Subject: Six-axis robot arm for our bench range

Hello,

We build and sell automation kits from a catalogue to technical schools, labs and small workshops. Customers keep asking for a six-axis robot arm that loads machines, feeds test rigs and sorts parts. We expect to sell 300 a year. Two shorter versions should follow, with as little new tooling as possible.

It must carry 3 kg, centred at the tool face, and reach at least 800 mm from the shoulder axis to that face. It may slow down at full load and reach. The base and shoulder should turn at 240°/s, the other axes at 300°/s, and the base at least 150° each way. Repeatability should be 0.1 mm. One person carries it to the bench, so keep it under 13 kg. Parked, it must fit under a 650 mm shelf.

It bolts to our 200 mm square plate, which has four M8 holes on a 124 mm square. Grippers fit ISO 9409-1-31.5-4-M5. Our control box gives 48 V, 600 W and RS485, and we can add switched lines to it. Its stop circuit cuts the supply, and the arm must then hold its load still. Someone trapped must be freed by moving one axis at a time, without drive power.

The arm works indoors, with dust and the odd splash. Nothing may hang outside it that a part or a sleeve could catch. People on any side of the bench must see that it is live.

We want to list it at €18,000, so parts and labour should stay under €9,000. We are a machine builder with a small turning and milling shop and four fitters. Castings and mouldings come from outside, and no single tool for them may cost more than €8,000. Customers have no robot technician, so a failed axis must be changeable with hand tools.

Regards,
Head of products

## Design

## What the load does to the shoulder

The worst case is the arm stretched level with 3 kg at the tool face.

- Reach: J2 to J3 is √(420² + 25²) = 421 mm, J3 to J5 is √(395² + 25²) = 396 mm, and J5 to the tool face is √(77² + 101²) = 127 mm. Together, before rounding, that is 943.5 mm.
- Payload at J2: 3 × 9.81 × 0.943 = 28 N m.
- The arm beyond J2, estimated at 6.75 kg with its centre 0.53 m out, adds 35 N m.

J2 therefore holds 63 N m. An emergency stop can load the structure with the brake's 150 N m and the reducer's friction, up to about 150 / 0.7 = 214 N m.

## Choosing the layout

| Question | Chosen | Alternative, and why it loses |
|---|---|---|
| How a link meets its joint | Fork, driven on one side, on a ball bearing on the other | A link beside the housing turns further, but when the base stops hard, up to 214 N m tilts J2's output bearing alone. A second bearing 110 mm away can take that as a force of at most 214 / 0.11 = 1,950 N, against a static rating of about 2,600 N. |
| Reducer | Strain wave, 100 to 1 | A planetary gear with 5 arcminutes of play moves the tool 1.4 mm at 943 mm. |
| Drive sizes | Three for six axes | A medium drive at J5 adds 0.64 kg at 0.82 m, or 5 N m. J2 has 2 N m left. |
| Elbow | J3 lies 25 mm beside both tubes' axes | With all axes in line, the tubes would run into each other when folded. Here they would lie 50 mm apart even if folded by 180°, which is their depth in that plane. |
| Links | Extruded tube between castings | One-piece cast links need four more casting tools for the two shorter arms. Here only the tubes and the harness get shorter. |

The forks limit the shoulder to 90° each way, and the elbow to 157° forward and 65° back.

## Torque, axis by axis

Motor torque is multiplied by 100 and by an assumed efficiency of 0.7. All values are in N m.

| Axis | Holds | Rated / peak | Motor gives | Reducer | Brake |
|---|---|---|---|---|---|
| J1 | 0, upright axis | 65 / 105 | 70 | 67 | 150 |
| J2 | 63 | 65 / 105 | 70 | 67 | 150 |
| J3 | 28 | 50 / 65 | 52 | 52 | 80 |
| J4, J5 | 5 | 9 / 11 | 11 | 10 | 20 |
| J6 | 0, centred load | 9 / 11 | 11 | 10 | 20 |

At J2 the output runs on a 40 x 65 x 10 crossed roller bearing, and the fork's far cheek on a 25 x 37 x 7 ball bearing. They stand 110 mm apart.

The tubes are 60 mm across, with flats 50 apart. Without the inner ribs, their second moment in the bending plane is about 145,000 mm⁴, so 214 N m gives 214,000 × 25 / 145,000 = 37 MPa. Strength is not critical here: even three times that beside the screw holes, 111 MPa, is under the 170 MPa yield of 6063-T6.

## A hollow drive that holds when the supply goes

Each drive has a frameless motor, a reducer, a spring-applied brake and two 19-bit encoders round a hollow shaft. One encoder reads the motor. The other reads the output through a thin tube, so wind-up in the reducer is seen. One step is 360 / 2¹⁹ = 0.0007°, or 0.011 mm at full reach.

The brake coils are flat, and cannot lift their springs at a power that they bear for long. Each gets 48 V for 0.2 s, one axis after another, and is then held at 30 % duty. The large coil then takes (0.3 × 48)² / 65 = 3.2 W.

The control box needs three 48 V lines: POWER, ENABLE and BRAKES. The stop circuit opens all three. A hold-to-run key feeds BRAKES alone, and the boards' logic runs on it too, so one axis at a time can be freed. With J2's brake open, though, nothing holds its 63 N m, and the arm can fall on whoever is trapped. While the key opens a brake, that axis's drive board must therefore short its motor's windings. It can't do so yet, as ENABLE alone switches on the gates' supply: BRAKES must be made to switch on the lower three transistors of the bridge, without POWER or ENABLE. The motor will then slow the sinking arm but can't stop it, so J2's fall with 3 kg must be timed before release. A helper must also hold the arm up before the key is turned: at full stretch with 3 kg that takes 63 / 0.943 = 67 N at the tool face, and lifting it off someone takes more.

## Wires through the joints

The harness runs from board to board through bores of 17, 14 and 10 mm, then through the forks' bridges and the tubes. None of it shows outside. The power wires are 2.5 mm² as far as J3 and 0.5 mm² beyond, behind a 6.3 A fuse. Inside each joint it twists in a braided sleeve between a potted socket and a cable tie, so no solder joint moves.

Lip seals close the outputs, and wipers close the turntable and the forearm's roll joint. Four lit windows round the base show that the arm is live.

## Making 300 a year with cheap tools

A pressure die for one housing would cost several times €8,000. Milling these hollow shapes from solid would fill the shop. Investment casting needs only a wax tool and allows thin, cored walls; the seats are then machined in-house.

| Pieces | Material | Process and what it asks |
|---|---|---|
| Pedestal, turret, three forks, two housings | aluminium A356 | Investment cast; open cores, stock on the seats |
| Link tubes | aluminium 6063-T6 | Extruded with inner ribs; ends turned, flats milled |
| Top ring, turntable, tool hub, covers, bushes, drive housings, cable tubes | aluminium 6061-T6 | Turned and drilled, the larger gear cases milled between their bolts, the cable tubes ground; mating seats cut in one chucking where they must run true |
| Output flanges, clamp rings, stub axles, tool flange | aluminium 7075-T6 | Turned and drilled |
| Rotor shafts, encoder hubs | alloy steel 42CrMo4 | Turned; the hubs' flats milled, the shafts' journals ground |
| Light guides; cheek caps; bands | PC; PC-ABS; TPU | Moulded in small tools |
| Bottom cover | aluminium 5052-H32 | Laser cut |
| Circuit boards | FR4 | Etched and reflowed |

Reducer sets, motors, brakes, bearings, encoder rings, seals and connectors are bought. Buying these as component sets and building the drives in-house serves the cost aim, as does sharing three drive sizes among six axes.

## Building it, and changing an axis

1. Each drive is built and tested on the bench.
2. The tubes are bonded to their castings in a jig, with eight M3 screws at each end. The forearm's wrist end stays unbonded, so J4 can come out.
3. J1 goes under the top ring, and this head onto the pedestal. The turret follows.
4. J2 slides into the turret from behind. The upper arm's fork slides over it and is centred, screwed and plugged in from outside. J3 and J5 go in likewise.
5. J4 is screwed into the forearm, then come the wrist, J6 and the tool end.

A pin and a dowel fix each drive's zero, so a spare goes in with hand tools and nearly keeps the taught points. Their slots have 0.02 mm of play. At J2 and full reach that can shift the tool by (0.01 / 37.5 + 0.01 / 23) × 943 = 0.7 mm either way, so close work needs a new zero.

## Check against the brief

| Target | Verdict |
|---|---|
| 3 kg at the tool face | To be tested: by estimate J2 holds 63 of its rated 65 N m, a margin of 3 %, which rests on estimated masses and an assumed efficiency |
| Reach 800 mm | Met: 943 mm, or 927 mm with the tool parallel to the forearm |
| 240 and 300°/s | To be tested; the motors must run at 4,000 and 5,000 rpm |
| Base 150° each way | Met: 175° |
| Repeatability 0.1 mm | To be tested |
| Under 13 kg | Met on estimate: budget 10.2 kg, sum of the pieces about 11.7 kg; to be weighed |
| Under a 650 mm shelf | Met: 561 mm, with the upper arm 45° back and the elbow folded 155° |
| Plate and tool face | Met: the foot is 169 mm across, with holes on a 124 mm square; ISO 9409-1-31.5-4-M5 |
| 48 V, 600 W, RS485 | Met only with a limit: all six at rated torque and full speed would draw about 2 × 9.5 + 9 + 3 × 2 = 34 A, or 1,630 W, so the controller must cap the sum at 600 W |
| Holds when the supply is cut | Met by rating, at least 2.3 times the load; release pull to be confirmed by the brakes' maker |
| Freeing one axis | Missed until the boards can short a freed axis's motor: that slows a sinking arm but doesn't hold it, so a helper must hold it up, and J2's fall with 3 kg must be timed |
| Dust and splashes | To be tested |
| Nothing to catch | Missed for two leads, met only for the wiring from joint to joint; the gripper's lead stands out beside the tool flange, and the supply lead at the back of the base. Before release, each needs an angled plug and a smooth cover, still to be worked out: with the hand folded back along the forearm, at most 77 - 25 - 36 = 16 mm is free past the tool socket, and at the base the plug and the lead's bend must share the 68 mm under the inlet's axis |
| Seen live from every side | Windows on four sides; brightness to be tested |
| Two shorter arms | Met: tubes and harness are cut shorter, with no new casting tools |
| 300 a year | Not costed: the processes suit it, but the shop's hours for the many turned drive parts are still to be worked out |
| €9,000; tools under €8,000 | Not costed; cast housings, shared drives and small moulds serve both, but parts, labour and each tool must be priced before release |
| Axis changed with hand tools | Met: drives are screwed in and plugged; a small puller draws the centring bush and the dowel |

Weak spots that I accept:

- J2 has little in reserve. A gripper that puts the 3 kg more than about 80 mm beyond the tool face exceeds its rating at full stretch.
- Speeding up there needs an estimated 88 of the peak 105 N m, so the arm must move gently.
- There are no joint torque sensors. Work beside people without a guard needs its own risk assessment.

Three needs are missed that I don't accept. Two are in the table: two leads can still catch a part or a sleeve, and a freed arm can fall on whoever is trapped. The third is a guard. Schools will have people beside the arm, so before release it needs one round its full reach, gripper and part included, whose door switch opens the stop circuit. Inside, that guard must be at least 2 × 943 = 1,886 mm across, and wider by the gripper and part on each side. Whether customers have that room, and what the guard costs, are still to be worked out.

Nor do I accept that there are no outer end stops and only the controller keeps the ranges. An axis freed by the key can be pushed past them, which overtwists the harness at J1, J4 and J6, and drives a fork against the link before it at the others. Stops for all six must be designed before release.

The model doesn't yet have the angled plugs and smooth covers for the two leads, the end stops, the circuit that shorts a freed axis's motor, or the guard with its door switch.

design.py (build123d, millimetres) builds the pieces and their assembly, and ends with product, the parts list, where each made piece names the folder of its shop programs. Part 1 of 3:

FILE: design.py
"""Six-axis modular arm, long reach: forked links round hollow strain wave actuators."""

from dataclasses import dataclass, replace
from functools import cache
from math import acos, atan2, cos, degrees, hypot, radians, sin, sqrt

from build123d import *


# ---------------------------------------------------------------- axes
SHOULDER_HEIGHT = 203
TUBE_LENGTH = 221  # the one size in which the three reaches differ
BAND_WIDTH = 9
ROOT_LENGTH = 118  # J2 to the first band
HEAD_LENGTH = 81  # second band to J3
ELBOW_ROOT = 117  # J3 to the third band
WRIST_NECK = 57  # orange band to J5
ELBOW_OFFSET = 25  # J3 lies this far beside the axes of both tubes
WRIST_OFFSET = 77  # J5 to the axis of J6
TOOL_SEAT = 72  # J5 to the output face of J6
ROLL_SEAT = 33  # output face of J4 to J5
UPPER_ARM = ROOT_LENGTH + TUBE_LENGTH + HEAD_LENGTH
FOREARM = ELBOW_ROOT + TUBE_LENGTH + WRIST_NECK
LEAN, FOLD = 45, 155
CRANK = 20  # between the elbow fork and its neck

# ---------------------------------------------------------------- base
FOOT_R, EAR_R, EAR_SQUARE = 84.5, 98, 160
EAR_HEIGHT, FOOT_HEIGHT = 8, 29
BOLT_SQUARE, BOLT_SEAT = 124, 9
DOWEL_R = 87.5  # two locating holes under the ears
COLUMN_R, COLUMN_FOOT, COLUMN_FLARE, COLUMN_TOP, COLUMN_TOP_R = 63.5, 55, 92, 127, 69
BASE_WALL = 3
BASE_SPIGOT_D, BASE_SPIGOT_BORE = 137, 2 * (COLUMN_R - BASE_WALL)
SCALLOP_R, SCALLOP_FOOT, SCALLOP_RAMP, SCREW_BOSS = 65, 118, 7, 10  # the column's top is cored out between its screws
COVER_R, COVER_SEAT, COVER_SCREW_R, SHEET = 79, 4, 74, 1
SLOT_HEIGHT, SLOT_LENGTH, SLOT_WIDTH = 112, 74, 7
INLET_HEIGHT, INLET_D, INLET_FACE = 68, 20, 62  # at the back
EARTH_AT = (0, 70, 12)
RING_D, RING_TOP, RING_WEB, RING_SEAM = 141, 145, 5, 0.2
SKIRT_SCREW_AT, SKIRT_SCREW = 134, (3, 8)  # four in the top ring's skirt, between the windows: height; thread, length
RING_SCREWS, RING_GRIP, BASE_PIN = 129, 2.9, (4, 10, 6)  # a pin: diameter, length, depth of its seat
WIPER_D, WIPER_HEIGHT = 119, 3.5  # round the turntable
J1_HEIGHT = 144  # output face of J1
TURNTABLE_D, TURNTABLE_PILOT, TURRET_PILOT_DEPTH, TURRET_SCREWS = 114, 92, 3.5, 104
TURRET_FOOT, WING_TOP, WING_R, WING_EDGE, TURRET_FLAT = 149.5, 159, 23, 2, 57.5
TURRET_WALL, TURRET_SOLE = 4, 6  # its wings are cored out above the sole
LIGHT_BOARD_D, LIGHT_BOARD_BORE, LIGHT_POST = 115, 94, 30

# ---------------------------------------------------------------- links
WALL = 2.5  # of the hollow castings
NECK_WALL = 4.5  # of the shoulder fork's bridge, where the neck stands on it
SIDE_GAP = 1.5  # between a housing and its cheeks
TUBE_D, TUBE_FLATS, FLAT_START, FLAT_RUNOUT = 60, 50, 10, 12
TUBE_BORE, TUBE_INNER_FLATS, RIB_BORE, RIB_WIDTH = 55, 45.4, 51.4, 7
LAND_D, SPIGOT_D, SPIGOT_BORE, SPIGOT_LENGTH, SOCKET_DEPTH = 57.6, 52, 44, 21, 21.5
TUBE_SCREW, TUBE_SCREW_AT = 6, 5  # their length, and their distance from a tube's end
LOBE_AT, LOBE_R, LOBE_EDGE, STUB_END = (-30, 17), 37.5, 5, 5
LOBE_BLEND, ELBOW_BLEND, WRIST_BLEND, BARREL_BLEND = 10, 7, 8, 9  # where a neck or the barrel runs into its casting
PORT_D, PORT_SEAT, PORT_FACE, PORT_WALL, ROLL_WALL = 30, 35.6, 32, 2.5, 5  # driver's way to the screws of J4
CHANNEL_WIDTH, CHANNEL_DEPTH, CHANNEL_START = 6.5, 2.5, 13  # for the harness, beside J5
ROLL_STOP, ROLL_COLLAR = WRIST_NECK - ROLL_SEAT, (56.4, 3)  # the forearm's end in the frame of J4, and the collar that stops on it
ROLL_PIN, ROLL_PIN_AT, ROLL_PIN_ANGLE = (2, 6, 3.4), 2, 78.75  # it clocks J4 in a slot in the tube's end, under the band
ROLL_WIPER_D, ROLL_WIPER_AT = 57, 16.5  # in the wrist's shroud
NOTCH_WIDTH, LEAD_WAY, LEAD_WAY_R = 20, 10, 44  # in the elbow housing, for the plug of J3 and for its lead
GROMMET_LIP, GROMMET_SQUEEZE = (2, 0.8), 0.5
WINDOW_WIDTH, TROUGH_START, TROUGH_FLOOR = 20, 32, 2  # the plugs' way from a fork's cheek into its bridge
BARREL_D, BARREL_BACK, BARREL_CAP = 62, 44, 3
CAP_THICK, CAP_SEAM, CAP_LEDGE, RIB_PITCH, RIB_FLOOR = 2, 0.4, 1.5, 3, 1.4
PEG_D, PEG_FLATS, PEG_GRIP, PEG_LENGTH, PEG_INSET = 3, 2.35, 2, 5, 5
PRY_WIDTH, PRY_DEPTH, PRY_MOUTH, PRY_REACH = 6, 1.5, 1.2, 2  # notches by which a screwdriver gets under a cap or plug
FLANGE_D, FLANGE_LENGTH, SOCKET_AT = 54, 29, 10
HUB_D, HUB_THICK, HUB_SCREWS, FLANGE_ROOM, FLANGE_WALL = 50, 5, 39, 43, 10
FLANGE_PIN, FLANGE_PIN_CIRCLE = (2, 8, 4), 47
TOOL_CIRCLE, TOOL_RECESS, TOOL_PIN, TOOL_THREAD = 31.5, 20, 5, 6.5  # ISO 9409-1-31.5-4-M5
TOOL_BOARD_D, TOOL_BOARD_FLAT, TOOL_POSTS, TOOL_POST = 41, 11, 35, 10
BOARD = 1.6
SLEEVE_WALL = 0.3  # of the braid round the harness in a joint

# ---------------------------------------------------------------- fits and threads
EASY, SLIP, PRESS, BEARING_FIT = 0.16, 0.04, 0.04, 0.01  # on the diameter
PILOT, RUNOUT = 0.01, 0.02  # of the seats that centre a reducer's parts
BOND, CLOSE_BOND, TUBE_BOND = 0.06, 0.02, 0.1  # room for adhesive; the close one also centres, the last is for epoxy
PIN_FIT, PIN_SLOT = 0.02, 0.6  # a pin clocks in a radial slot this much wider and longer, so that it does not fight the pilot
LEAD_IN = 0.4
FRICTION_SHIM, PEEL_SHIM, GAP_SHIM = 0.13, 0.2, 0.5
PITCH = {2: 0.4, 2.5: 0.45, 3: 0.5, 4: 0.7, 5: 0.8, 8: 0.5, 20: 1}  # 8 and 20: the connectors' fine threads
CLEAR = {2: 2.4, 2.5: 2.9, 3: 3.4, 4: 4.5, 5: 5.5, 8: 9}
CAP_HEAD = {2: 3.8, 2.5: 4.5, 3: 5.5, 4: 7, 8: 13}  # ISO 4762, as high as the thread is wide
BUTTON_HEAD = {2.5: (4.7, 1.4), 3: (5.7, 1.65), 4: (7.6, 2.2)}  # ISO 7380
SUNK_HEAD = 2.24  # ISO 10642, times the thread
KEY = {2: 1.5, 2.5: 2, 3: 2.5, 4: 3, 5: 4}
POST_FLATS = {2: 4, 3: 5.5}
DRILL_POINT = 0.182  # height of a 140 degree point, times the diameter


@dataclass
class Actuator:
    """One size of joint drive."""

    name: str
    d: float
    bore: float
    tube_d: float
    nose: float  # the output stands this far before the front cap
    output_d: float
    recess_d: float
    seal: tuple  # outside, width
    cross: tuple  # crossed roller bearing: bore, outside, width
    lip: float  # how far the front cap reaches over it
    clamp: float  # from it to the flexspline
    pitch_d: float  # of the reducer's teeth
    spline: tuple  # circular spline: outside, width
    cup: tuple  # flexspline: length up to its teeth, boss diameter, boss thickness
    v_ring: tuple  # section, fitted width
    rim: float  # of the mid plate
    ball: tuple  # rotor bearings: bore, outside, width
    tail_ball: tuple  # the cable tube's rear bearing, likewise
    hub_d: float  # of the hub that carries brake disc and encoder ring
    motor: tuple  # stator's outside, air gap's diameter, stack, end windings
    case_d: float
    brake: tuple  # diameter, length, its disc's diameter
    brake_ohms: float
    lead: tuple  # the way of the motor's leads, outside the brake's coil and disc room: radius, hole
    board: tuple  # diameter, hole, radius and size of the holes for the motor's leads
    inlet_angle: float  # where the harness passes the board's rim
    posts: tuple  # thread, circle, length
    outlet: tuple  # of the outgoing harness: its bend out of the tube, radius and span of its tie, radius of its solder pads
    sleeve: tuple  # round that harness: its inside where it lies flat
    plug: tuple  # in the output: how far it stands out; length, width and height of its spout; amperes
    pin: tuple  # through housing, front cap and gear case: diameter, length, angle
    dowel: tuple  # diameter, length, depth; it is weakly glued, and stands out of a fork's cheek so that it can be pulled
    output_screws: tuple  # these five: thread, length, circle, number
    cup_screws: tuple
    bolts: tuple
    case_screws: tuple
    mount_screws: tuple

    def __post_init__(self):
        self.z_cross = self.nose + self.seal[1] + (1.5 if self.d > 60 else 1)
        self.z_cap = self.z_cross + self.lip
        self.z_clamp = self.z_cross + self.cross[2]
        self.z_hub = self.z_clamp - 2 - FRICTION_SHIM
        self.z_cup = self.z_clamp + self.clamp
        self.z_spline = self.z_cup + self.cup[0]
        self.z_wave = self.z_spline + 0.3
        self.z_plate = self.z_spline + self.spline[1]
        self.z_front = self.z_plate + 2
        self.z_case = self.z_plate + self.rim
        self.z_stack = self.z_front + self.ball[2] + 1
        self.z_stack_end = self.z_stack + self.motor[2]
        self.z_rear = self.z_stack_end + 1.5
        self.z_wall = self.z_stack_end + self.motor[3] + 1
        self.z_back = self.z_rear + self.ball[2] + 2
        self.z_post = self.z_back + 2
        self.z_board = self.z_post + self.posts[2]
        self.z_tail = self.z_board - 4.5
        self.z_ball = self.z_tail - self.tail_ball[2]
        self.z_end = self.z_ball - 1.1 - GAP_SHIM
        self.z_seat = self.z_back + 1  # where the hub begins
        self.z_flats = self.z_post + 2.5
        self.z_outlet = self.z_board + BOARD + SLEEVE_WALL + self.sleeve[1] / 2
        self.z_bolt = self.z_case - 0.8 - self.bolts[1]
        self.shoulder_d = self.cross[0] + 6
        self.gear_room = round(self.pitch_d + 2, 1)  # round the flexspline's teeth, on both sides of the circular spline
        self.shaft_bore = self.tube_d + 1
        self.nose_d = self.ball[0] - 1  # of the rotor shaft, under the wave generator
        self.flats = self.hub_d - 2  # of the hub, under the brake disc
        self.hub_pin = 2, round((self.hub_d - self.shaft_bore) / 2 - 0.5)  # it drives the hub from a slot in the shaft's end
        self.rotor_bore = self.ball[0] + 2
        self.wall = self.nose - SIDE_GAP  # of the housing that it is screwed to
        self.track_d = self.board[1] + 2  # the encoders' rings lie outside this circle
        self.head_r = self.track_d / 2 + 4.5


LARGE = Actuator(
    "Large", d=90, bore=17, tube_d=20, nose=6, output_d=55, recess_d=22, seal=(62, 4), cross=(40, 65, 10), lip=4, clamp=3,
    pitch_d=63.5, spline=(85, 10), cup=(21, 40, 4.5), v_ring=(4, 6), rim=7, ball=(25, 37, 7), tail_ball=(20, 27, 4), hub_d=30,
    motor=(70, 51, 14, 4), case_d=73, brake=(62, 10, 46), brake_ohms=65, lead=(30.5, 4), board=(72, 17, 29, 1.45), inlet_angle=-55, posts=(3, 56, 15),
    outlet=(8.5, 13, 11, 20), sleeve=(7.8, 2.9),
    plug=(13.5, 14, 9, 4.6, 30), pin=(4, 18, 11.25), dowel=(4, 16, 6), output_screws=(4, 12, 46, 8), cup_screws=(4, 16, 30, 8), bolts=(4, 50, 75, 8),
    case_screws=(2.5, 8, 80, 4), mount_screws=(4, 10, 81, 8))
MEDIUM = Actuator(
    "Medium", d=80, bore=14, tube_d=16, nose=6, output_d=45, recess_d=22, seal=(52, 4), cross=(30, 55, 10), lip=4, clamp=2,
    pitch_d=50.8, spline=(70, 7.5), cup=(21.5, 32, 4), v_ring=(3, 4.5), rim=6, ball=(20, 32, 7), tail_ball=(16, 22, 4), hub_d=30,
    motor=(60, 43, 15, 4), case_d=63, brake=(54, 10, 46), brake_ohms=120, lead=(27, 4), board=(72, 17, 29, 1.45), inlet_angle=-55, posts=(3, 56, 15),
    outlet=(8.5, 13, 8.5, 19), sleeve=(5.2, 2.4),
    plug=(13.5, 12, 6.5, 4.6, 7), pin=(3, 18, 11.25), dowel=(4, 16, 6), output_screws=(4, 12, 37, 8), cup_screws=(3, 14, 24, 8), bolts=(3, 45, 62, 8),
    case_screws=(2.5, 8, 75, 4), mount_screws=(4, 10, 71, 8))
SMALL = Actuator(
    "Small", d=52, bore=10, tube_d=12, nose=5, output_d=30, recess_d=15, seal=(37, 3), cross=(25, 41, 8), lip=3, clamp=2,
    pitch_d=35.56, spline=(50, 6), cup=(14, 23, 3.5), v_ring=(3, 4.5), rim=4, ball=(17, 23, 4), tail_ball=(12, 18, 4), hub_d=22,
    motor=(40, 28, 13, 3), case_d=43, brake=(43, 13, 30), brake_ohms=240, lead=(18.5, 3), board=(44, 10, 18, 0.85), inlet_angle=0, posts=(2, 38.5, 18),
    outlet=(7, 10.5, 8.5, 16), sleeve=(5.2, 2.4),
    plug=(6.5, 7, 5.6, 2.6, 7), pin=(2, 14, 0), dowel=(3, 10, 4), output_screws=(3, 8, 23, 6), cup_screws=(2.5, 12, 17.5, 6), bolts=(2, 35, 46, 8),
    case_screws=(2, 5, 47.2, 4), mount_screws=(2.5, 8, 46.5, 4))
RECESS_DEPTH, FLANGE_THICK, LEAD_PITCH = 3, 2, 8.6
CUP_PILOT, PIN_DEPTH, SOCKET_END, PLUG_END = 2, 4, 16, 11
BRAKE_DISC, BRAKE_GAP = 1.5, 0.1  # each side of the disc, with the brake released
HUB_PIN_AT, HUB_PIN_ANGLE, PIN_SINK = 2, 45, 0.25  # from the shaft's end, between two flats, under the hub's skin
BOLT_START, BOLT_WALL, BOLT_FILLET = 22.5, 1.8, 6  # the through bolts and their columns
MAIN_WIRE, WRIST_WIRE, SIGNAL_WIRES, BUS_WIRES = 2.7, 1.4, 2.2, 1.4  # 2.5 and 0.5 mm2 in FEP; four and two of 0.14 mm2
BEND_R = 8.5  # of the harness
LEAD_ANGLE, BRAKE_ANGLE, OUTLET_ANGLE, LIGHT_ANGLE = 120, 200, 240, -93  # round a drive board from its inlet
INLET_PINS, LIGHT_PLUG_R = 12, 52  # from the axis to the wrist drive board's inlet and to the light board's
MAIN_PLUG = (22, 12)  # the pins of the 30 A inlet, which lies along the rim of the two larger boards
OUTLET_PITCH, OUTLET_HOLE = 7, 3  # a board's two outgoing power wires are soldered in; the holes of the large one
TIE_HOLE, TIE_BAND, TIE_SQUEEZE = 3.4, (2.5, 1), 0.2  # a cable tie through each board takes the harness's pull and twist
SLEEVE_BLEND, SLEEVE_TAIL = 12, 2.5  # the sleeve goes from round to flat in this length, and ends this far past the tie
BRAKE_INSET = 2.6  # the brake's lead lies inside the circle of the motor's


@dataclass
class Fork:
    """A forked link: x runs from the joint toward the bridge, z along the joint. Widths along z are."""

    name: str
    drive: Actuator
    r: float
    length: float
    half: float  # half its height at the far end
    gap: float  # middle to the inside of a cheek
    cheek: float
    corner: float  # where the cheeks turn into the bridge
    edge: float
    bridge: tuple  # its inside: where it lies in the middle, and at the edges
    cap: tuple  # radius, length, half its height at the far end, corner radius
    ribs: tuple  # radii of the ribbed ring
    floor: float  # under the drive cheek's cap
    idler: tuple  # bearing: bore, outside, width
    stub: tuple  # length, screw thread, screw length, circle, pilot
    cover_d: float
    cover_step: float  # degrees between the cover's screws
    feed: float  # the side from which the harness comes

    def __post_init__(self):
        self.outside = self.gap + self.cheek
        self.grip = self.floor - 0.5
        self.side = self.gap - SIDE_GAP  # half the width of the housing between the cheeks
        self.cover_face = self.gap - 0.6
        self.z_idler = self.gap + 1.5
        self.idler_seat = self.idler[1] - BEARING_FIT * (2 if self.idler[1] > 30 else 1)
        self.z_back = self.gap + self.side  # of the housing, from the actuator's output face
        self.z_rebate = self.z_back - SKIRT_LENGTH
        self.seat = Pos(0, 0, self.gap) * Rot(180, 0, 0)  # of the actuator
        self.case = self.seat * Rot(0, 0, self.feed - self.drive.inlet_angle)


COVER_THICK, COVER_BOSS, SKIRT_LENGTH, SKIRT_WALL, COVER_SCREW = 2.8, 5, 8.5, 3, (2.5, 5, 5)  # screw: thread, length, from the housing's back
SHOULDER = Fork("Shoulder", LARGE, r=48.5, length=89, half=41, gap=61, cheek=16, corner=35, edge=6, bridge=(53, 68), cap=(37, 52, 32.5, 8),
                ribs=(23, 34), floor=6, idler=(25, 37, 7), stub=(11, 3, 16, 17, 10), cover_d=93, cover_step=45, feed=90)
ELBOW = Fork("Elbow", MEDIUM, r=43.5, length=82, half=37.5, gap=60, cheek=16, corner=34, edge=6, bridge=(56, 58), cap=(34, 41, 31.5, 7),
             ribs=(21, 31.5), floor=6, idler=(25, 37, 7), stub=(11, 3, 16, 17, 10), cover_d=83, cover_step=54, feed=-150)
WRIST = Fork("Wrist", SMALL, r=37.5, length=62, half=32.5, gap=50, cheek=14, corner=21, edge=5.5, bridge=(41, 43), cap=(28.5, 36, 25, 6),
             ribs=(17, 25), floor=4, idler=(17, 26, 5), stub=(9, 2.5, 14, 11, 5), cover_d=71, cover_step=72, feed=180)
SKIM = 0.5  # step where the machined inside of a drive cheek ends
IDLER_FLOOR = 3.5  # under an idler cheek's cap; that cheek carries no torque

LOW, HIGH = (Align.CENTER, Align.CENTER, Align.MIN), (Align.CENTER, Align.CENTER, Align.MAX)
FLIP = Rot(180, 0, 0)
ALONG_X = Rot(0, 90, 0)
ELBOW_NECK = Rot(0, 0, -CRANK) * Pos(0, ELBOW_OFFSET, 0)  # the forearm's axis in the elbow fork
HEAD_NECK = Pos(0, ELBOW_OFFSET, 0) * Rot(0, 0, 180)  # the upper arm's axis in the elbow housing
BARREL = Pos(WRIST_OFFSET, -TOOL_SEAT, 0) * Rot(-90, 0, 0)  # J6 in the wrist fork
BARREL_DRIVE = BARREL * Rot(0, 0, 180)
ROLL = Pos(-ROLL_SEAT, 0, 0) * Rot(0, -90, 0) * Rot(0, 0, 180)  # J4 in the wrist housing
ROLL_IN_TUBE = Pos(0, 0, TUBE_LENGTH + ROLL_STOP) * FLIP  # J4 in the forearm's tube
BASE_DRIVE = Pos(0, 0, J1_HEIGHT) * FLIP * Rot(0, 0, -90)  # J1 in the base; its x points to the back
BASE_CASE = BASE_DRIVE * Rot(0, 0, -LARGE.inlet_angle)
BASE_SPIGOT_TOP = J1_HEIGHT - LARGE.nose  # the top ring's web lies on it, and on J1
TURRET_BASE = Pos(0, TURRET_FOOT - SHOULDER_HEIGHT, 0) * Rot(-90, 0, 0)  # the underside of the turret, z up


# ================================================================ features
@dataclass
class Holes:
    """Like holes. Each place lies on the face, its z pointing out of the metal; a tapped hole's d is its thread."""

    places: list
    d: float
    depth: float
    kind: str = "drilled"  # or tapped, reamed
    blind: bool = False
    counterbore: tuple = None  # diameter, depth
    countersink: float = 0
    long: float = 0  # a milled slot is this much longer than wide, along the place's x

    @property
    def drill(self):
        if self.kind == "reamed":
            return round(self.d - (0.1 if self.d < 3 else 0.2), 1)
        return round(self.d - (self.kind == "tapped" and PITCH[self.d]), 2)

    @property
    def drill_depth(self):
        return self.depth + self.blind * {"drilled": 0, "tapped": 2 * PITCH.get(self.d, 0), "reamed": 0.7}[self.kind]

    @property
    def seats(self):
        """Where the screws' heads bear."""
        return [place * Pos(0, 0, -self.counterbore[1] if self.counterbore else 0) for place in self.places]

    def at(self, frame):
        return replace(self, places=[frame * place for place in self.places])


def ring(circle, number, z, start=0, down=False):
    """Places on a bolt circle."""
    return [Rot(0, 0, start + k * 360 / number) * Pos(circle / 2, 0, z) * Rot(180 * down, 0, 0) for k in range(number)]


def radial(d, number, z, start=0):
    """Places round a cylinder, looking outward."""
    return [Rot(0, 0, start + k * 360 / number) * Pos(d / 2, 0, z) * ALONG_X for k in range(number)]


def tapped(places, thread, engaged):
    return Holes(places, thread, round(engaged + 1.6 * PITCH[thread], 1), "tapped", blind=True)


def sunk(places, thread, depth):
    return Holes(places, CLEAR[thread], depth, countersink=round(SUNK_HEAD * thread + 0.1, 1))


def pin_seat(places, d, depth, blind=True):
    return Holes(places, d + CLOSE_BOND, depth, "reamed", blind)


def pin_slot(places, d, depth, blind=False, long=PIN_SLOT):
    return Holes(places, d + PIN_FIT, depth, blind=blind, long=long)


def open_slot(d, wall, end, angle, pin_d, depth, down=False):
    """A slot for a radial pin, right across the end of a tube with this outside and wall."""
    return pin_slot(ring(d - wall, 1, end, angle, down), pin_d, depth, blind=True, long=wall + 3)


def outline(*corners):
    """Half the section of a round piece, from corners (diameter, z) or (diameter, z, chamfer)."""
    with BuildSketch(Plane.XZ) as section:
        with BuildLine():
            Polyline(*[(d / 2, z) for d, z, *_ in corners], close=True)
        make_face()
        for d, z, *edge in corners:
            if any(edge):
                chamfer(section.vertices().sort_by_distance((d / 2, z, 0))[0], edge[0])
    return section.sketch


def turned(*corners):
    with BuildPart() as piece:
        revolve(outline(*corners), Axis.Z)
    return piece.part


def hole_shape(h):
    side = [(h.d, 0.5), (h.d, -h.depth)]
    if h.counterbore:
        side[:1] = [(h.counterbore[0], 0.5), (h.counterbore[0], -h.counterbore[1]), (h.d, -h.counterbore[1])]
    if h.countersink:
        side[:1] = [(h.countersink, 0.5), (h.countersink, 0), (h.d, (h.d - h.countersink) / 2)]
    if h.drill_depth > h.depth:
        side += [(h.drill, -h.depth), (h.drill, -h.drill_depth)]
    return turned((0, 0.5), *side, (0, -h.drill_depth - h.blind * DRILL_POINT * h.drill))


def slot_shape(h):
    with BuildPart() as slot:
        with BuildSketch(Plane.XY.offset(0.5)):
            SlotCenterToCenter(h.long, h.d)
        extrude(amount=-h.depth - 0.5)
    return slot.part


def drill(*patterns):
    """Cuts hole patterns from the part that is being built."""
    for h in patterns:
        tool = slot_shape(h) if h.long else hole_shape(h)
        with Locations(*h.places):
            add(tool, mode=Mode.SUBTRACT)


def lead_in(d):
    """The chamfer at the mouth of a bore, which lies at z = 0."""
    return turned((0, -LEAD_IN), (d, -LEAD_IN), (d + 2 * LEAD_IN, 0), (0, 0))


def tangent(r, x, y):
    """Where a line from (x, y) touches the upper side of a circle about the origin."""
    angle = atan2(y, x) + acos(r / hypot(x, y))
    return r * cos(angle), r * sin(angle)


def seam(part, first, second):
    """The edges of a part along which two of its bodies meet."""
    skins = first.shell(), second.shell()
    return [e for e in part.edges() if all(skin.distance_to(e @ t) < 1e-3 for skin in skins for t in (0.3, 0.7))]


# ================================================================ actuators
def output_places(a, z, down):
    """The screws and the dowel by which a link sits on an output; the harness passes between two screws."""
    _, _, circle, number = a.output_screws
    return ring(circle, number, z, 180 / number, down), ring(circle, 1, z, 180, down)


def output_flange_holes(a):
    thread, length, _, _ = a.output_screws
    cup_thread, cup_length, cup_circle, cup_number = a.cup_screws
    screws, dowel = output_places(a, 0, True)
    return [tapped(screws, thread, length - output_grip(a)), pin_seat(dowel, a.dowel[0], a.dowel[2]),
            tapped(ring(cup_circle, cup_number, a.z_hub), cup_thread, cup_length - (a.z_cup + a.cup[2] - a.z_hub))]


def output_grip(a):
    return (WRIST if a is SMALL else SHOULDER).grip


def link_holes(a, thick):
    """The holes of a link that is this thick on an output, in the actuator's frame."""
    thread = a.output_screws[0]
    screws, dowel = output_places(a, -thick, True)
    sink = thick - output_grip(a)
    return [Holes(screws, CLEAR[thread], thick, counterbore=(CAP_HEAD[thread] + 0.5, sink) if sink else None), pin_slot(dowel, a.dowel[0], thick)]


def mount_places(a, z):
    _, _, circle, number = a.mount_screws
    return ring(circle, number, z, 45, True)


def pin_place(a, z):
    """The case's pin. An actuator's zero is set on the bench between it and the output's dowel."""
    return ring(a.bolts[2], 1, z, a.pin[2], True)


def mount_holes(a, frame=Location(), face=SIDE_GAP):
    """The screws' holes and the pin's slot in the wall that carries an actuator, whose case has this frame."""
    thread = a.mount_screws[0]
    wide, high = BUTTON_HEAD[thread]
    screws = Holes(mount_places(a, face), CLEAR[thread], a.nose - face, counterbore=(round(wide + 0.5), SIDE_GAP - face + high + 0.1))
    return [screws.at(frame), pin_slot(pin_place(a, face), a.pin[0], a.nose - face).at(frame)]


def bolt_places(a, z, down=False):
    return ring(a.bolts[2], a.bolts[3], z, BOLT_START, down)


def case_places(a, z):
    return ring(a.case_screws[2], a.case_screws[3], z, 45)


def post_places(a, z):
    return ring(a.posts[1], 3, z, 60)


def stud(a):
    return 6 if a.posts[0] == 3 else 5


def lead_place(a, z):
    return ring(2 * a.lead[0], 1, z, LEAD_ANGLE)


def output_flange_outline(a):
    journal = a.cross[0] - BEARING_FIT
    return [(a.recess_d, 0, 0.3), (a.output_d, 0, 0.5), (a.output_d, a.z_cross - 0.5, 0.5), (a.shoulder_d - 2 * (a is SMALL), a.z_cross - 0.5),
            (a.shoulder_d - 2 * (a is SMALL), a.z_cross), (journal, a.z_cross), (journal, a.z_hub, 0.3), (a.tube_d, a.z_hub, 0.3),
            (a.tube_d, RECESS_DEPTH + 2), (a.bore, RECESS_DEPTH + 2), (a.bore, RECESS_DEPTH), (a.recess_d, RECESS_DEPTH)]


def make_output_flange(a):
    with BuildPart() as flange:
        revolve(outline(*output_flange_outline(a)), Axis.Z)
        drill(*output_flange_holes(a))
    return flange.part


def front_cap_holes(a):
    thread, thick = a.bolts[0], a.z_cap - a.nose
    return [Holes(bolt_places(a, a.nose, True), CLEAR[thread], thick, counterbore=(round(CAP_HEAD[thread] + 0.45, 1), a.z_bolt - a.nose)),
            Holes(mount_places(a, a.nose), a.mount_screws[0], thick, "tapped"), pin_seat(pin_place(a, a.nose), a.pin[0], thick, blind=False)]


def front_cap_outline(a):
    seal_d, seal_width = a.seal
    throat = max(a.output_d + 2, a.cross[1] - 6)
    return [(seal_d, a.nose, 0.3), (a.d - SLIP, a.nose, 0.3), (a.d - SLIP, a.z_cap, 0.3), (a.cross[1], a.z_cap, 0.3), (a.cross[1], a.z_cross),
            (throat, a.z_cross), (throat, a.nose + seal_width), (seal_d, a.nose + seal_width)]


def make_front_cap(a):
    with BuildPart() as cap:
        revolve(outline(*front_cap_outline(a)), Axis.Z)
        drill(*front_cap_holes(a))
    return cap.part


def gear_case_holes(a):
    return [Holes(bolt_places(a, a.z_cap, True), CLEAR[a.bolts[0]], a.z_spline - a.z_cap), pin_slot(pin_place(a, a.z_cap), a.pin[0], PIN_DEPTH, blind=True)]


def gear_case_outline(a, collar=()):
    front, back, outside, shoulder = a.z_cap, a.z_spline + 0.4 * a.spline[1], a.d - SLIP, a.z_clamp + PEEL_SHIM
    room, step = a.gear_room, a.bolts[2] + CLEAR[a.bolts[0]] + 2 * BOLT_WALL + 1
    skin = [(outside, front, 0.3), *collar] if a is SMALL else [(step, front), (step, gear_case_flange(a)), (outside, gear_case_flange(a), 0.3)]
    return [(a.cross[1], front, 0.3), *skin, (outside, back, 0.3), (a.spline[0] + PILOT, back, 0.3), (a.spline[0] + PILOT, a.z_spline),
            (room, a.z_spline), (room, a.z_cup), (a.cross[1] - 5, a.z_cup), (a.cross[1] - 5, shoulder), (a.cross[1], shoulder)]


def gear_case_flange(a):
    return a.z_spline - 3


def gear_case_plan(a):
    """A thin wall with a column round each through bolt; the first column also takes the pin."""
    hole = CLEAR[a.bolts[0]]
    wall, column = (a.bolts[2] - hole - 0.6) / 2, hole + 2 * BOLT_WALL
    with BuildLine() as to_pin:
        CenterArc((0, 0), a.bolts[2] / 2, a.pin[2], BOLT_START - a.pin[2])
    with BuildSketch() as plan:
        with Locations(Rot(0, 0, BOLT_START)):
            Circle(wall)
        with Locations(*[place * Rot(0, 0, 180) for place in bolt_places(a, 0)[1:]]):
            Circle(column / 2)
        SlotArc(to_pin.edge(), column)
        fillet([v for v in plan.vertices() if hypot(v.X, v.Y) < wall + 0.01], BOLT_FILLET)
    return plan.sketch


def make_gear_case(a):
    with BuildPart() as case:
        revolve(outline(*gear_case_outline(a)), Axis.Z)
        if a is not SMALL:
            with BuildSketch():
                Circle(a.d)
                add(gear_case_plan(a), mode=Mode.SUBTRACT)
            extrude(amount=gear_case_flange(a), mode=Mode.SUBTRACT)
        drill(*gear_case_holes(a))
    return case.part


def roll_gear_case_holes():
    """Besides what every gear case has: the threads of the tube's screws, and the seat of the pin that clocks it in the tube."""
    return [*gear_case_holes(SMALL), tapped(radial(SMALL.d, 8, ROLL_STOP + TUBE_SCREW_AT), 3, TUBE_SCREW - (LAND_D - 0.5 - SMALL.d) / 2),
            pin_seat(radial(SMALL.d, 1, ROLL_STOP + ROLL_PIN_AT, ROLL_PIN_ANGLE), ROLL_PIN[0], ROLL_PIN[2])]


def roll_gear_case_outline():
    """The gear case of J4. Its collar is bedded in flange sealant on the tube's end, which squares it and shuts the ways between the ribs."""
    outside, (collar, width) = SMALL.d - SLIP, ROLL_COLLAR
    return gear_case_outline(SMALL, [(outside, ROLL_STOP - width), (collar, ROLL_STOP - width, 0.3), (collar, ROLL_STOP), (outside, ROLL_STOP)])


def make_roll_gear_case():
    with BuildPart() as case:
        revolve(outline(*roll_gear_case_outline()), Axis.Z)
        drill(*roll_gear_case_holes())
    return case.part


def clamp_ring_holes(a):
    thread, _, circle, number = a.cup_screws
    return [Holes(ring(circle, number, a.z_cup - FRICTION_SHIM), CLEAR[thread], a.z_cup - a.z_hub - 2 * FRICTION_SHIM)]


def clamp_ring_outline(a):
    front, shoulder, seat, back = a.z_hub + FRICTION_SHIM, a.z_clamp + PEEL_SHIM, a.z_cup - FRICTION_SHIM, a.z_cup + CUP_PILOT
    bore, journal = a.tube_d + 0.4, a.cross[0] - PILOT
    return [(bore, front), (journal, front, 0.3), (journal, shoulder), (a.shoulder_d, shoulder), (a.shoulder_d, back, 0.3),
            (a.cup[1] + PILOT, back, 0.3), (a.cup[1] + PILOT, seat), (bore, seat)]


def make_clamp_ring(a):
    with BuildPart() as clamp:
        revolve(outline(*clamp_ring_outline(a)), Axis.Z)
        drill(*clamp_ring_holes(a))
    return clamp.part


def cable_tube_outline(a, stock=0):
    """Its outside is ground; it is bonded in the output flange and in its rear bearing."""
    front, back, outside = RECESS_DEPTH + 2, a.z_board - 2, a.tube_d + 2 * stock if stock else a.tube_d - CLOSE_BOND
    return [(a.bore, front), (outside, front, 0.3 + stock), (outside, back, 0.3 + stock), (a.bore, back, 0.3)]


def make_cable_tube(a):
    return turned(*cable_tube_outline(a))


def mid_plate_holes(a):
    boss, lip = a.z_front + a.ball[2], 0.4 * a.spline[1] * (a.case_screws[2] > a.spline[0])
    bolts = Holes(bolt_places(a, a.z_case), a.bolts[0], a.rim, "tapped")
    if a.bolts[2] - a.bolts[0] < a.motor[0]:  # the spigot is notched for them
        bolts = Holes(bolt_places(a, boss), a.bolts[0], boss - a.z_plate, "tapped", counterbore=(a.bolts[0] + 1.5, boss - a.z_case))
    return [bolts, Holes(case_places(a, a.z_case), a.case_screws[0], a.rim + lip, "tapped")]


def mid_plate_outline(a):
    front, outside, spigot = a.z_plate - 0.4 * a.spline[1], a.d - 0.3, a.motor[0]
    room, seat, throat, boss = a.gear_room, a.ball[1] + CLOSE_BOND, a.ball[1] - 2.5, a.z_front + a.ball[2]
    return [(a.spline[0] + PILOT, front, 0.2), (outside, front), (outside, a.z_case, 0.3), (spigot, a.z_case), (spigot, boss, 0.3),
            (seat, boss, 0.3), (seat, a.z_front), (throat, a.z_front), (throat, a.z_plate + 1), (room, a.z_plate + 1),
            (room, a.z_plate), (a.spline[0] + PILOT, a.z_plate)]


def mid_plate_recess(a):
    """Room for the end windings: inner and outer diameter, floor."""
    return a.ball[1] + 3.5, a.motor[0] - 2, a.z_plate + 3


def make_mid_plate(a):
    inner, outer, floor = mid_plate_recess(a)
    with BuildPart() as plate:
        revolve(outline(*mid_plate_outline(a)), Axis.Z)
        revolve(outline((inner, floor), (outer, floor), (outer, a.z_stack), (inner, a.z_stack)), Axis.Z, mode=Mode.SUBTRACT)
        drill(*mid_plate_holes(a))
    return plate.part


def rotor_shaft_journals(a):
    """The ground seats of wave generator, front bearing, and rear bearing with the encoders' hub: diameter, from, to."""
    nose, journal = a.nose_d + PRESS, a.ball[0] + BEARING_FIT
    return [(nose, a.z_spline, a.z_plate), (journal, a.z_plate, a.z_front + a.ball[2]), (journal, a.z_rear, a.z_end)]


def rotor_shaft_outline(a):
    (nose, _, _), (journal, _, front), _ = rotor_shaft_journals(a)
    seat, collar = a.rotor_bore - BOND, a.rotor_bore + 2
    return [(a.shaft_bore, a.z_spline), (nose, a.z_spline, 0.3), (nose, a.z_plate), (journal, a.z_plate, 0.25), (journal, front), (seat, front, 0.3),
            (seat, a.z_stack_end), (collar, a.z_stack_end), (collar, a.z_rear - 0.5), (seat, a.z_rear - 0.5), (seat, a.z_rear), (journal, a.z_rear),
            (journal, a.z_end, 0.3), (a.shaft_bore, a.z_end)]


def rotor_shaft_slot(a):
    return open_slot(a.ball[0], (a.ball[0] - a.shaft_bore) / 2, a.z_end, HUB_PIN_ANGLE, a.hub_pin[0], HUB_PIN_AT + a.hub_pin[0])


def make_rotor_shaft(a):
    with BuildPart() as shaft:
        revolve(outline(*rotor_shaft_outline(a)), Axis.Z)
        drill(rotor_shaft_slot(a))
    return shaft.part


def encoder_hub_hole(a):
    return pin_seat(radial(a.hub_d, 1, a.z_end - HUB_PIN_AT, HUB_PIN_ANGLE), a.hub_pin[0], (a.hub_d - a.ball[0]) / 2 + 0.2, blind=False)


def encoder_hub_outline(a):
    """Of the shaft's own steel, it is bonded all round its end and driven by a pin. It carries brake disc, encoder ring and the cable tube's rear bearing."""
    bore, seat, web = a.ball[0] + BEARING_FIT + CLOSE_BOND, a.tail_ball[1] + CLOSE_BOND, a.z_end + GAP_SHIM
    front, relief, throat = a.z_seat, a.z_ball - 0.3, a.tail_ball[1] - 2.5
    return [(bore, front, 0.3), (a.hub_d, front, 0.3), (a.hub_d, a.z_tail, 0.3), (seat, a.z_tail, 0.3), (seat, a.z_ball), (throat, a.z_ball), (throat, relief),
            (a.shaft_bore, relief), (a.shaft_bore, web), (bore, web)]


def make_encoder_hub(a):
    with BuildPart() as hub:
        revolve(outline(*encoder_hub_outline(a)), Axis.Z)
        with BuildSketch(Plane.XY.offset(a.z_seat)):  # four flats, on which the brake disc floats
            Circle(a.hub_d)
            Rectangle(a.flats, a.flats, mode=Mode.SUBTRACT)
        extrude(amount=a.z_flats - a.z_seat, mode=Mode.SUBTRACT)
        drill(encoder_hub_hole(a))
    return hub.part


def motor_case_holes(a):
    thick = a.z_back - a.z_wall
    posts, lead = Holes(post_places(a, a.z_back), a.posts[0], thick, "tapped"), Holes(lead_place(a, a.z_back), a.lead[1], thick)
    if a is SMALL:  # here both run on into the wall beside the end windings
        posts, lead = tapped(posts.places, a.posts[0], stud(a) - FLANGE_THICK), replace(lead, depth=thick + 1.5, blind=True)
    return [Holes(case_places(a, a.z_case + FLANGE_THICK), CLEAR[a.case_screws[0]], FLANGE_THICK), posts, lead]


def motor_case_outline(a):
    flange, bore, throat, seat_end = a.z_case + FLANGE_THICK, a.motor[0] + BOND, a.ball[1] - 3, a.z_back - 1.2
    flange_d = min(a.d - 0.3, a.case_screws[2] + 5)
    return [(bore, a.z_case, 0.3), (flange_d, a.z_case), (flange_d, flange, 0.3), (a.case_d, flange), (a.case_d, a.z_back, 0.3), (throat, a.z_back),
            (throat, seat_end), (a.ball[1], seat_end), (a.ball[1], a.z_rear, 0.3), (a.motor[0] - 2, a.z_rear), (a.motor[0] - 2, a.z_stack_end), (bore, a.z_stack_end)]


def motor_case_recess(a):
    """Room for the end windings: inner and outer diameter, floor."""
    return a.ball[1] + 3.5, a.motor[0] - 2, a.z_wall


def make_motor_case(a):
    inner, outer, floor = motor_case_recess(a)
    with BuildPart() as case:
        revolve(outline(*motor_case_outline(a)), Axis.Z)
        revolve(outline((inner, a.z_stack_end), (outer, a.z_stack_end), (outer, floor), (inner, floor)), Axis.Z, mode=Mode.SUBTRACT)
        drill(*motor_case_holes(a))
    return case.part


def make_drive_board(a):
    bend, tie_r, tie_span, pads = a.outlet
    with BuildPart() as board:
        with BuildSketch():
            Circle(a.board[0] / 2)
            Circle(a.board[1] / 2, mode=Mode.SUBTRACT)
            with Locations(*post_places(a, 0)):
                Circle(a.posts[0] / 2 + 0.1, mode=Mode.SUBTRACT)
            with Locations(*ring(2 * a.board[2], 1, 0, LEAD_ANGLE)):
                with GridLocations(0, LEAD_PITCH, 1, 3):
                    Circle(a.board[3] / 2, mode=Mode.SUBTRACT)
            if a is LARGE:
                with Locations(*ring(2 * pads, 1, 0, OUTLET_ANGLE)):
                    with GridLocations(0, OUTLET_PITCH, 1, 2):
                        Circle(OUTLET_HOLE / 2, mode=Mode.SUBTRACT)
            if a is SMALL:  # room for the harness's bend
                with Locations(*ring(bend, 1, 0, OUTLET_ANGLE)):
                    Circle(bend / 2, mode=Mode.SUBTRACT)
            with Locations(*ring(2 * tie_r, 1, 0, OUTLET_ANGLE)):
                with GridLocations(0, tie_span, 1, 2):
                    Circle(TIE_HOLE / 2, mode=Mode.SUBTRACT)
        extrude(amount=BOARD)
    return board.part


# ---------------------------------------------------------------- bought parts of the actuators
def cross_sizes(a):
    bore, outside, width = a.cross
    return (bore + outside) / 2, 0.27 * width, a.z_cross + width / 2  # rollers' circle, half their diagonal, middle


def make_crossed_roller_outer_ring(a):
    circle, half, middle = cross_sizes(a)
    inside = circle + 0.5
    return turned((inside, a.z_cross), (a.cross[1], a.z_cross, 0.4), (a.cross[1], a.z_clamp, 0.4), (inside, a.z_clamp),
                  (inside, middle + half), (inside + 2 * half, middle), (inside, middle - half))


def make_crossed_roller_inner_ring(a):
    circle, half, middle = cross_sizes(a)
    outside = circle - 0.5
    return turned((a.cross[0], a.z_cross, 0.4), (outside, a.z_cross), (outside, middle - half), (circle, middle - half), (circle + 2 * half, middle),
                  (circle, middle + half), (outside, middle + half), (outside, a.z_clamp), (a.cross[0], a.z_clamp, 0.4))


def race(sizes, play):
    """Corners of the parting between the rings of a ball bearing; the row of balls is drawn as part of the inner one"""
    bore, outside, width = sizes
    land, crown, half = bore + (outside - bore) / 3 + play, outside - (outside - bore) / 3 + play, width / 5 + play / 4
    return [(land, 0), (land, width / 2 - half), (crown, width / 2 - half / 2), (crown, width / 2 + half / 2), (land, width / 2 + half), (land, width)]


def make_bearing_inner_ring(sizes):
    bore, _, width = sizes
    return turned((bore, 0, 0.2), *race(sizes, -0.06), (bore, width, 0.2))


def make_bearing_outer_ring(sizes):
    _, outside, width = sizes
    return turned((outside, 0, 0.3), *race(sizes, 0.06), (outside, width, 0.3))


def make_shaft_seal(a):
    outside, lip, front, back = a.seal[0] + 0.2, a.output_d - 0.4, a.nose, a.nose + a.seal[1]  # rim and lip as sold, before they are squeezed
    return turned((a.output_d + 1, front), (outside, front), (outside, back, 0.3), (outside - 2, back), (outside - 2, front + 1), (a.output_d + 2.4, front + 1),
                  (a.output_d + 1.6, back - 0.6), (lip, back - 0.6), (lip, back - 1.2))


def make_v_ring(a):
    """It keeps the reducer's grease out of the gap round the cable tube; its lip presses on the wave generator."""
    section, width = a.v_ring
    bore, outside, front, face = a.tube_d - 0.4, a.tube_d + 2 * section, a.z_wave - width, a.z_wave + 0.2
    return turned((bore, front), (outside - 2, front), (outside, front + 0.4 * width), (a.tube_d + 2, front + 0.5 * width), (outside, face - 0.6), (outside, face),
                  (outside - 0.6, face), (bore, front + 0.65 * width))


def make_friction_shim(a):
    thread, _, circle, number = a.cup_screws
    with BuildPart() as shim:
        with BuildSketch():
            Circle(friction_shim_d(a) / 2)
            Circle(a.shaft_bore / 2, mode=Mode.SUBTRACT)
            with PolarLocations(circle / 2, number):
                Circle(CLEAR[thread] / 2, mode=Mode.SUBTRACT)
        extrude(amount=FRICTION_SHIM)
    return shim.part


def friction_shim_d(a):
    return min(a.cross[0], a.cup[1]) - 1


def shim(bore, outside, front, thick):
    return turned((bore, front), (outside, front), (outside, front + thick), (bore, front + thick))


def make_peel_shim(a):
    """Sold 0.3 thick, it is peeled until the clamp ring, seated on the output flange, just grips the bearing's inner ring."""
    return shim(a.cross[0], a.shoulder_d, a.z_clamp, PEEL_SHIM)


def make_outer_shim(a):
    """Sold 0.5 thick, it is peeled until the gear case, bolted tight on the front cap, just grips the bearing's outer ring."""
    return shim(a.cross[1] - 5, a.cross[1] - 0.1, a.z_clamp, PEEL_SHIM)


def make_gap_shim(a):
    """Sold 1 thick, it is peeled until both encoder rings, which stop on the hub and its bearing, lie 0.5 under the read head."""
    return shim(a.shaft_bore, a.ball[0] - 0.1, a.z_end, GAP_SHIM)


def make_output_socket(a):
    """It ends the actuator's own harness inside the output's bore, so that nothing stands out while a fork is slid over it."""
    outside, room = a.bore - BOND, a.bore - 2.5
    with BuildPart() as socket:
        revolve(outline((room, RECESS_DEPTH, 0.3), (outside, RECESS_DEPTH), (outside, SOCKET_END, 0.5), (0, SOCKET_END), (0, PLUG_END), (room, PLUG_END)), Axis.Z)
        with Locations((-room / 2, 0, PLUG_END)):  # key; the contacts are left out
            Box(1.6, 1.2, PLUG_END - RECESS_DEPTH - 1, align=HIGH)
    return socket.part


def make_output_plug(a):
    """It is pushed in once the link is screwed on; its leads leave side by side between two screws."""
    top, length, width, height, _ = a.plug
    body, nose = a.bore - 0.8, a.bore - 2.5 + PRESS
    with BuildPart() as plug:
        revolve(outline((0, -top), (body, -top, 0.8), (body, RECESS_DEPTH), (nose, RECESS_DEPTH), (nose, PLUG_END - 0.3, 0.5), (0, PLUG_END - 0.3)), Axis.Z)
        with Locations((0, 0, -top)):
            Box(length, width, height, align=(Align.MIN, Align.CENTER, Align.MIN))
        with Locations((-nose / 2, 0, PLUG_END)):
            Box(2, 1.4, PLUG_END - RECESS_DEPTH - 0.5, align=HIGH, mode=Mode.SUBTRACT)
    return plug.part


def make_wave_washer(a):
    front, back = a.z_rear + a.ball[2], a.z_back - 1.2  # at its working height
    return turned((a.ball[1] - 3, front), (a.ball[1] - 0.4, front), (a.ball[1] - 0.4, back), (a.ball[1] - 3, back))


def make_circular_spline(a):
    inside = 1.002 * a.pitch_d  # the fine teeth are drawn as smooth faces
    with BuildPart() as spline:
        revolve(outline((inside, a.z_spline), (a.spline[0], a.z_spline, 0.4), (a.spline[0], a.z_plate, 0.4), (inside, a.z_plate)), Axis.Z)
        drill(Holes(bolt_places(a, a.z_plate), CLEAR[a.bolts[0]], a.spline[1]))
    return spline.part


def cup_holes(a):
    thread, _, circle, number = a.cup_screws
    return Holes(ring(circle, number, a.z_cup + a.cup[2]), CLEAR[thread], a.cup[2])


def make_flexspline(a):
    outside, wall, boss, floor, bore = 0.993 * a.pitch_d, 0.01 * a.pitch_d, a.cup[1], a.z_cup + CUP_PILOT + 0.5, a.tube_d + 0.4
    inside = outside - 3 * wall
    with BuildPart() as cup:
        revolve(outline((bore, a.z_cup), (boss, a.z_cup, 0.3), (boss, floor), (outside - wall, floor, 2), (outside - wall, a.z_spline - 1), (outside, a.z_spline),
                        (outside, a.z_plate), (inside, a.z_plate), (inside, floor + wall, 1.6), (boss, floor + wall),
                        (boss, a.z_cup + a.cup[2]), (bore, a.z_cup + a.cup[2])), Axis.Z)
        drill(cup_holes(a))
    return cup.part


def make_wave_generator(a):
    outside, balls, hub = 0.96 * a.pitch_d, 0.82 * a.pitch_d, a.nose_d + 5
    front, back = a.z_wave, a.z_plate - 0.6
    with BuildPart() as plug:
        revolve(outline((a.nose_d, front), (outside, front), (outside, back), (balls + 3, back), (balls + 3, back - 2), (balls - 3, back - 2), (balls - 3, back),
                        (hub, back), (hub, a.z_plate), (a.nose_d, a.z_plate)), Axis.Z)
    return plug.part


def make_stator(a):
    outside, gap, _, ends = a.motor
    coils = 12 if a is SMALL else 18
    with BuildPart() as stator:
        revolve(outline((gap + 1, a.z_stack - ends, 0.8), (outside - 3, a.z_stack - ends, 0.8), (outside - 3, a.z_stack), (outside, a.z_stack), (outside, a.z_stack_end),
                        (outside - 3, a.z_stack_end), (outside - 3, a.z_stack_end + ends, 0.8), (gap + 1, a.z_stack_end + ends, 0.8), (gap + 1, a.z_stack_end),
                        (gap, a.z_stack_end), (gap, a.z_stack), (gap + 1, a.z_stack)), Axis.Z)
        with Locations((0, 0, a.z_stack - ends), (0, 0, a.z_stack_end + ends)):
            with PolarLocations((outside + gap) / 4, coils, 180 / coils):
                Box((outside - gap) / 2, 0.8, 1.5 * ends, mode=Mode.SUBTRACT)  # between the coils
    return stator.part


def make_rotor(a):
    outside = a.motor[1] - 1
    with BuildPart() as rotor:
        revolve(outline((a.rotor_bore, a.z_stack), (outside, a.z_stack), (outside, a.z_stack_end), (a.rotor_bore, a.z_stack_end)), Axis.Z)
        with Locations((0, 0, a.z_stack)):
            with PolarLocations(outside / 2, 14 if a is SMALL else 20):
                Box(3, 0.5, a.motor[2], align=LOW, mode=Mode.SUBTRACT)  # between the magnets
    return rotor.part

def make_brake_body(a):
    """Its coil runs unbroken inside the ways of the posts and of the motor's leads, and a wall parts these from the disc."""
    outside, length, disc = a.brake
    room, top = disc + 1, a.z_back + length
    flange = [(a.case_d, a.z_back), (a.case_d, a.z_post), (outside, a.z_post)] if outside < a.case_d else [(outside, a.z_back)]
    bore, armature = a.hub_d + 1, a.z_post + BRAKE_DISC + 2 * BRAKE_GAP  # coil, springs and armature are drawn as one
    with BuildPart() as brake:
        revolve(outline((bore, a.z_back), *flange, (outside, top, 0.5), (bore, top), (bore, armature), (room, armature), (room, a.z_post), (bore, a.z_post)), Axis.Z)
        with Locations(*post_places(a, a.z_post)):
            Cylinder(0.6 * POST_FLATS[a.posts[0]] + 0.2, length, align=LOW, mode=Mode.SUBTRACT)
        drill(Holes(post_places(a, a.z_post), CLEAR[a.posts[0]], FLANGE_THICK), Holes(lead_place(a, top), a.lead[1], length))
    return brake.part


def make_brake_disc(a):
    """It slides on the hub's flats, so that the armature clamps it against the brake's flange."""
    with BuildPart() as disc:
        with BuildSketch(Plane.XY.offset(a.z_post + BRAKE_GAP)):
            Circle(a.brake[2] / 2)
        extrude(amount=BRAKE_DISC)
        with BuildSketch(Plane.XY.offset(a.z_post + BRAKE_GAP)):
            Circle(a.hub_d / 2 + 0.1)
            Rectangle(a.flats + 0.06, a.flats + 0.06, mode=Mode.INTERSECT)
        extrude(amount=BRAKE_DISC, mode=Mode.SUBTRACT)
    return disc.part


def make_motor_encoder_ring(a):
    bore, inner, top = a.hub_d + CLOSE_BOND, a.track_d + 8, a.z_board - 2
    return turned((bore, a.z_tail - 2), (inner + 7, a.z_tail - 2), (inner + 7, top), (inner, top), (inner, a.z_tail), (bore, a.z_tail))


def make_output_encoder_ring(a):
    boss, front, top = a.tube_d + 1.8, a.z_tail + 0.5, a.z_board - 2  # the boss stops on the rear bearing's inner ring
    return turned((a.tube_d, a.z_tail), (boss, a.z_tail), (boss, front), (a.track_d + 7, front), (a.track_d + 7, top), (a.tube_d, top))


def make_cable_tie(a):
    """Drawn tight round the sleeve and a web of the board; its origin is under the board."""
    (width, thick), web = TIE_BAND, a.outlet[2] / 2 - TIE_BAND[1]
    wide, high = (size + 2 * (SLEEVE_WALL - TIE_SQUEEZE) for size in a.sleeve)
    middle = a.z_outlet - a.z_board
    with BuildPart() as tie:
        with BuildSketch(Plane.YZ) as loop:
            with BuildLine():
                Polyline((-wide / 2, middle), (-web, BOARD), (-web, 0), (web, 0), (web, BOARD), (wide / 2, middle), close=True)
            make_face()
            with Locations((0, middle)):
                SlotOverall(wide, high)
            inside = loop.sketch_local
            offset(amount=thick)
            add(inside, mode=Mode.SUBTRACT)
        extrude(amount=width / 2, both=True)
        with Locations((0, wide / 2 + thick / 2, middle - thick / 2)):  # its head
            Box(width + 2, 4, 3.5, align=(Align.CENTER, Align.MIN, Align.MIN))
    return tie.part


def tie_place(a):
    return ring(2 * a.outlet[1], 1, a.z_board, OUTLET_ANGLE)[0]


def make_harness_sleeve(a):
    """It guards the wires where they twist in the tube and bend over the board; x points to the tie, under which it lies flat."""
    (bend, tie_r, *_), (wide, high) = a.outlet, a.sleeve
    start, knee = SOCKET_END + 1, a.z_outlet - bend
    with BuildPart() as sleeve:
        for wall, mode in ((SLEEVE_WALL, Mode.ADD), (0, Mode.SUBTRACT)):
            with BuildSketch(Plane.XY.offset(knee - SLEEVE_BLEND)) as full:
                Circle(wide / 2 + wall)
            with BuildSketch(Plane.XY.offset(knee)) as flat:
                SlotOverall(wide + 2 * wall, high + 2 * wall, rotation=90)
            with BuildSketch(Plane.YZ.offset(bend)) as lying:
                with Locations((0, a.z_outlet)):
                    SlotOverall(wide + 2 * wall, high + 2 * wall)
            extrude(full.sketch, start + SLEEVE_BLEND - knee, mode=mode)
            loft([full.sketch, flat.sketch], mode=mode)
            revolve(flat.sketch, Axis((bend, 0, knee), (0, 1, 0)), 90, mode=mode)
            extrude(lying.sketch, tie_r + SLEEVE_TAIL - bend, mode=mode)
    return sleeve.part


def make_encoder_head(a):
    with BuildPart() as head:
        with Locations((-a.head_r, 0, a.z_board)):
            Box(7, 8, 1.5, align=HIGH)
    return head.part


# ================================================================ fasteners
def hexagon_socket(across, top, depth):
    with BuildSketch(Plane.XY.offset(top)) as socket:
        RegularPolygon(across / 2, 6, major_radius=False)
    extrude(socket.sketch, -depth, mode=Mode.SUBTRACT)


@cache
def make_cap_screw(d, length):
    with BuildPart() as screw:
        revolve(outline((0, -length), (d, -length, 0.12 * d), (d, 0), (CAP_HEAD[d], 0), (CAP_HEAD[d], d, 0.1 * d), (0, d)), Axis.Z)
        hexagon_socket(KEY[d], d, 0.55 * d)
    return screw.part


@cache
def make_button_screw(d, length):
    wide, high = BUTTON_HEAD[d]
    with BuildPart() as screw:
        revolve(outline((0, -length), (d, -length, 0.12 * d), (d, 0), (wide, 0), (wide, 0.15 * high), (0.8 * wide, 0.62 * high), (0.45 * wide, high), (0, high)), Axis.Z)
        hexagon_socket(KEY[d] - 0.5, high, 0.6 * high)
    return screw.part


@cache
def make_countersunk_screw(d, length):
    wide = SUNK_HEAD * d
    with BuildPart() as screw:
        revolve(outline((0, -length), (d, -length, 0.1 * d), (d, (d - wide) / 2), (wide, 0), (0, 0)), Axis.Z)
        hexagon_socket(KEY[d] - 0.5, 0, 0.44 * d)
    return screw.part


@cache
def make_post(d, length, stud):
    with BuildPart() as post:
        with BuildSketch():
            RegularPolygon(POST_FLATS[d] / 2, 6, major_radius=False)
        extrude(amount=length)
        Cylinder(d / 2, stud, align=HIGH)
        with Locations((0, 0, length)):
            Cylinder(d / 2, 2 * d, align=HIGH, mode=Mode.SUBTRACT)
    return post.part


def make_dowel(d, length):
    return turned((0, 0), (d, 0, 0.1 * d), (d, length, 0.1 * d), (0, length))


def dowel_in(seat, length):
    """The pin that is bonded in this blind hole."""
    return seat.places[0] * Pos(0, 0, -seat.depth) * make_dowel(seat.d - CLOSE_BOND, length)


# ================================================================ base
# A casting is its body less its room; "stock" is what is left on the faces that are machined.
def ear_places(z):
    return ring(BOLT_SQUARE * sqrt(2), 4, z, 45)


def skirt_screw_places(d):
    return radial(d, 4, SKIRT_SCREW_AT, 45)


def pedestal_holes():
    flank = EAR_R + EAR_HEIGHT - BOLT_SQUARE / sqrt(2) + 7  # the highest point of a counterbore's rim
    return [Holes(ear_places(flank), CLEAR[8], flank, counterbore=(14, flank - BOLT_SEAT)),
            Holes(ring(2 * DOWEL_R, 2, 0, 58, True), 6, 6, "reamed", blind=True),
            tapped(ring(2 * COVER_SCREW_R, 4, COVER_SEAT, 45, True), 3, 5),
            tapped([Pos(EARTH_AT) * FLIP], 4, 7.2),
            Holes(skirt_screw_places(BASE_SPIGOT_D), SKIRT_SCREW[0], (BASE_SPIGOT_D - RING_SCREWS + SCREW_BOSS) / 2 + 0.1, "tapped"),
            tapped(ring(RING_SCREWS, 8, BASE_SPIGOT_TOP, 22.5), 4, 10 - RING_GRIP),
            pin_seat(ring(RING_SCREWS, 1, BASE_SPIGOT_TOP), BASE_PIN[0], BASE_PIN[2])]


def foot_plan():
    with BuildSketch() as plan:
        Rectangle(EAR_SQUARE, EAR_SQUARE)
        Circle(EAR_R, mode=Mode.INTERSECT)
        fillet(plan.vertices(), 14)
        Circle(FOOT_R)
        fillet([v for v in plan.vertices() if abs(hypot(v.X, v.Y) - FOOT_R) < 0.01 and min(abs(v.X), abs(v.Y)) > 1], 40)
    return plan.sketch


@cache
def pedestal_body(stock=0):
    flank, top = EAR_R + EAR_HEIGHT, BASE_SPIGOT_TOP + stock  # the foot's flank falls at 45 degrees
    knee, spigot = flank - FOOT_HEIGHT, COLUMN_TOP_R if stock else (BASE_SPIGOT_D - EASY) / 2
    with BuildPart() as body:
        with BuildSketch(Plane.XZ):
            with BuildLine():
                Polyline((0, -stock), (flank + stock, -stock), (knee, FOOT_HEIGHT), (knee - 1, FOOT_HEIGHT))
                TangentArc((COLUMN_R, COLUMN_FOOT), (knee - 1, FOOT_HEIGHT), tangent=(0, -1))
                Line((COLUMN_R, COLUMN_FOOT), (COLUMN_R, COLUMN_FLARE))
                TangentArc((COLUMN_R, COLUMN_FLARE), (COLUMN_TOP_R, COLUMN_TOP), tangent=(0, 1))
                Polyline((COLUMN_TOP_R, COLUMN_TOP), *[(spigot, COLUMN_TOP)] * (not stock), (spigot, top - 0.5), (spigot - 0.5, top), (0, top), (0, -stock))
            make_face()
        revolve(axis=Axis.Z)
        extrude(foot_plan(), 2 * top, both=True, mode=Mode.INTERSECT)
        on_flank = [e for e in body.edges() if abs(hypot((e @ 0.5).X, (e @ 0.5).Y) + (e @ 0.5).Z - flank) < 0.01]
        fillet([e for e in on_flank if all((e @ t).Z < FOOT_HEIGHT - 3 for t in (0, 0.5, 1))], 3)
    return body.part
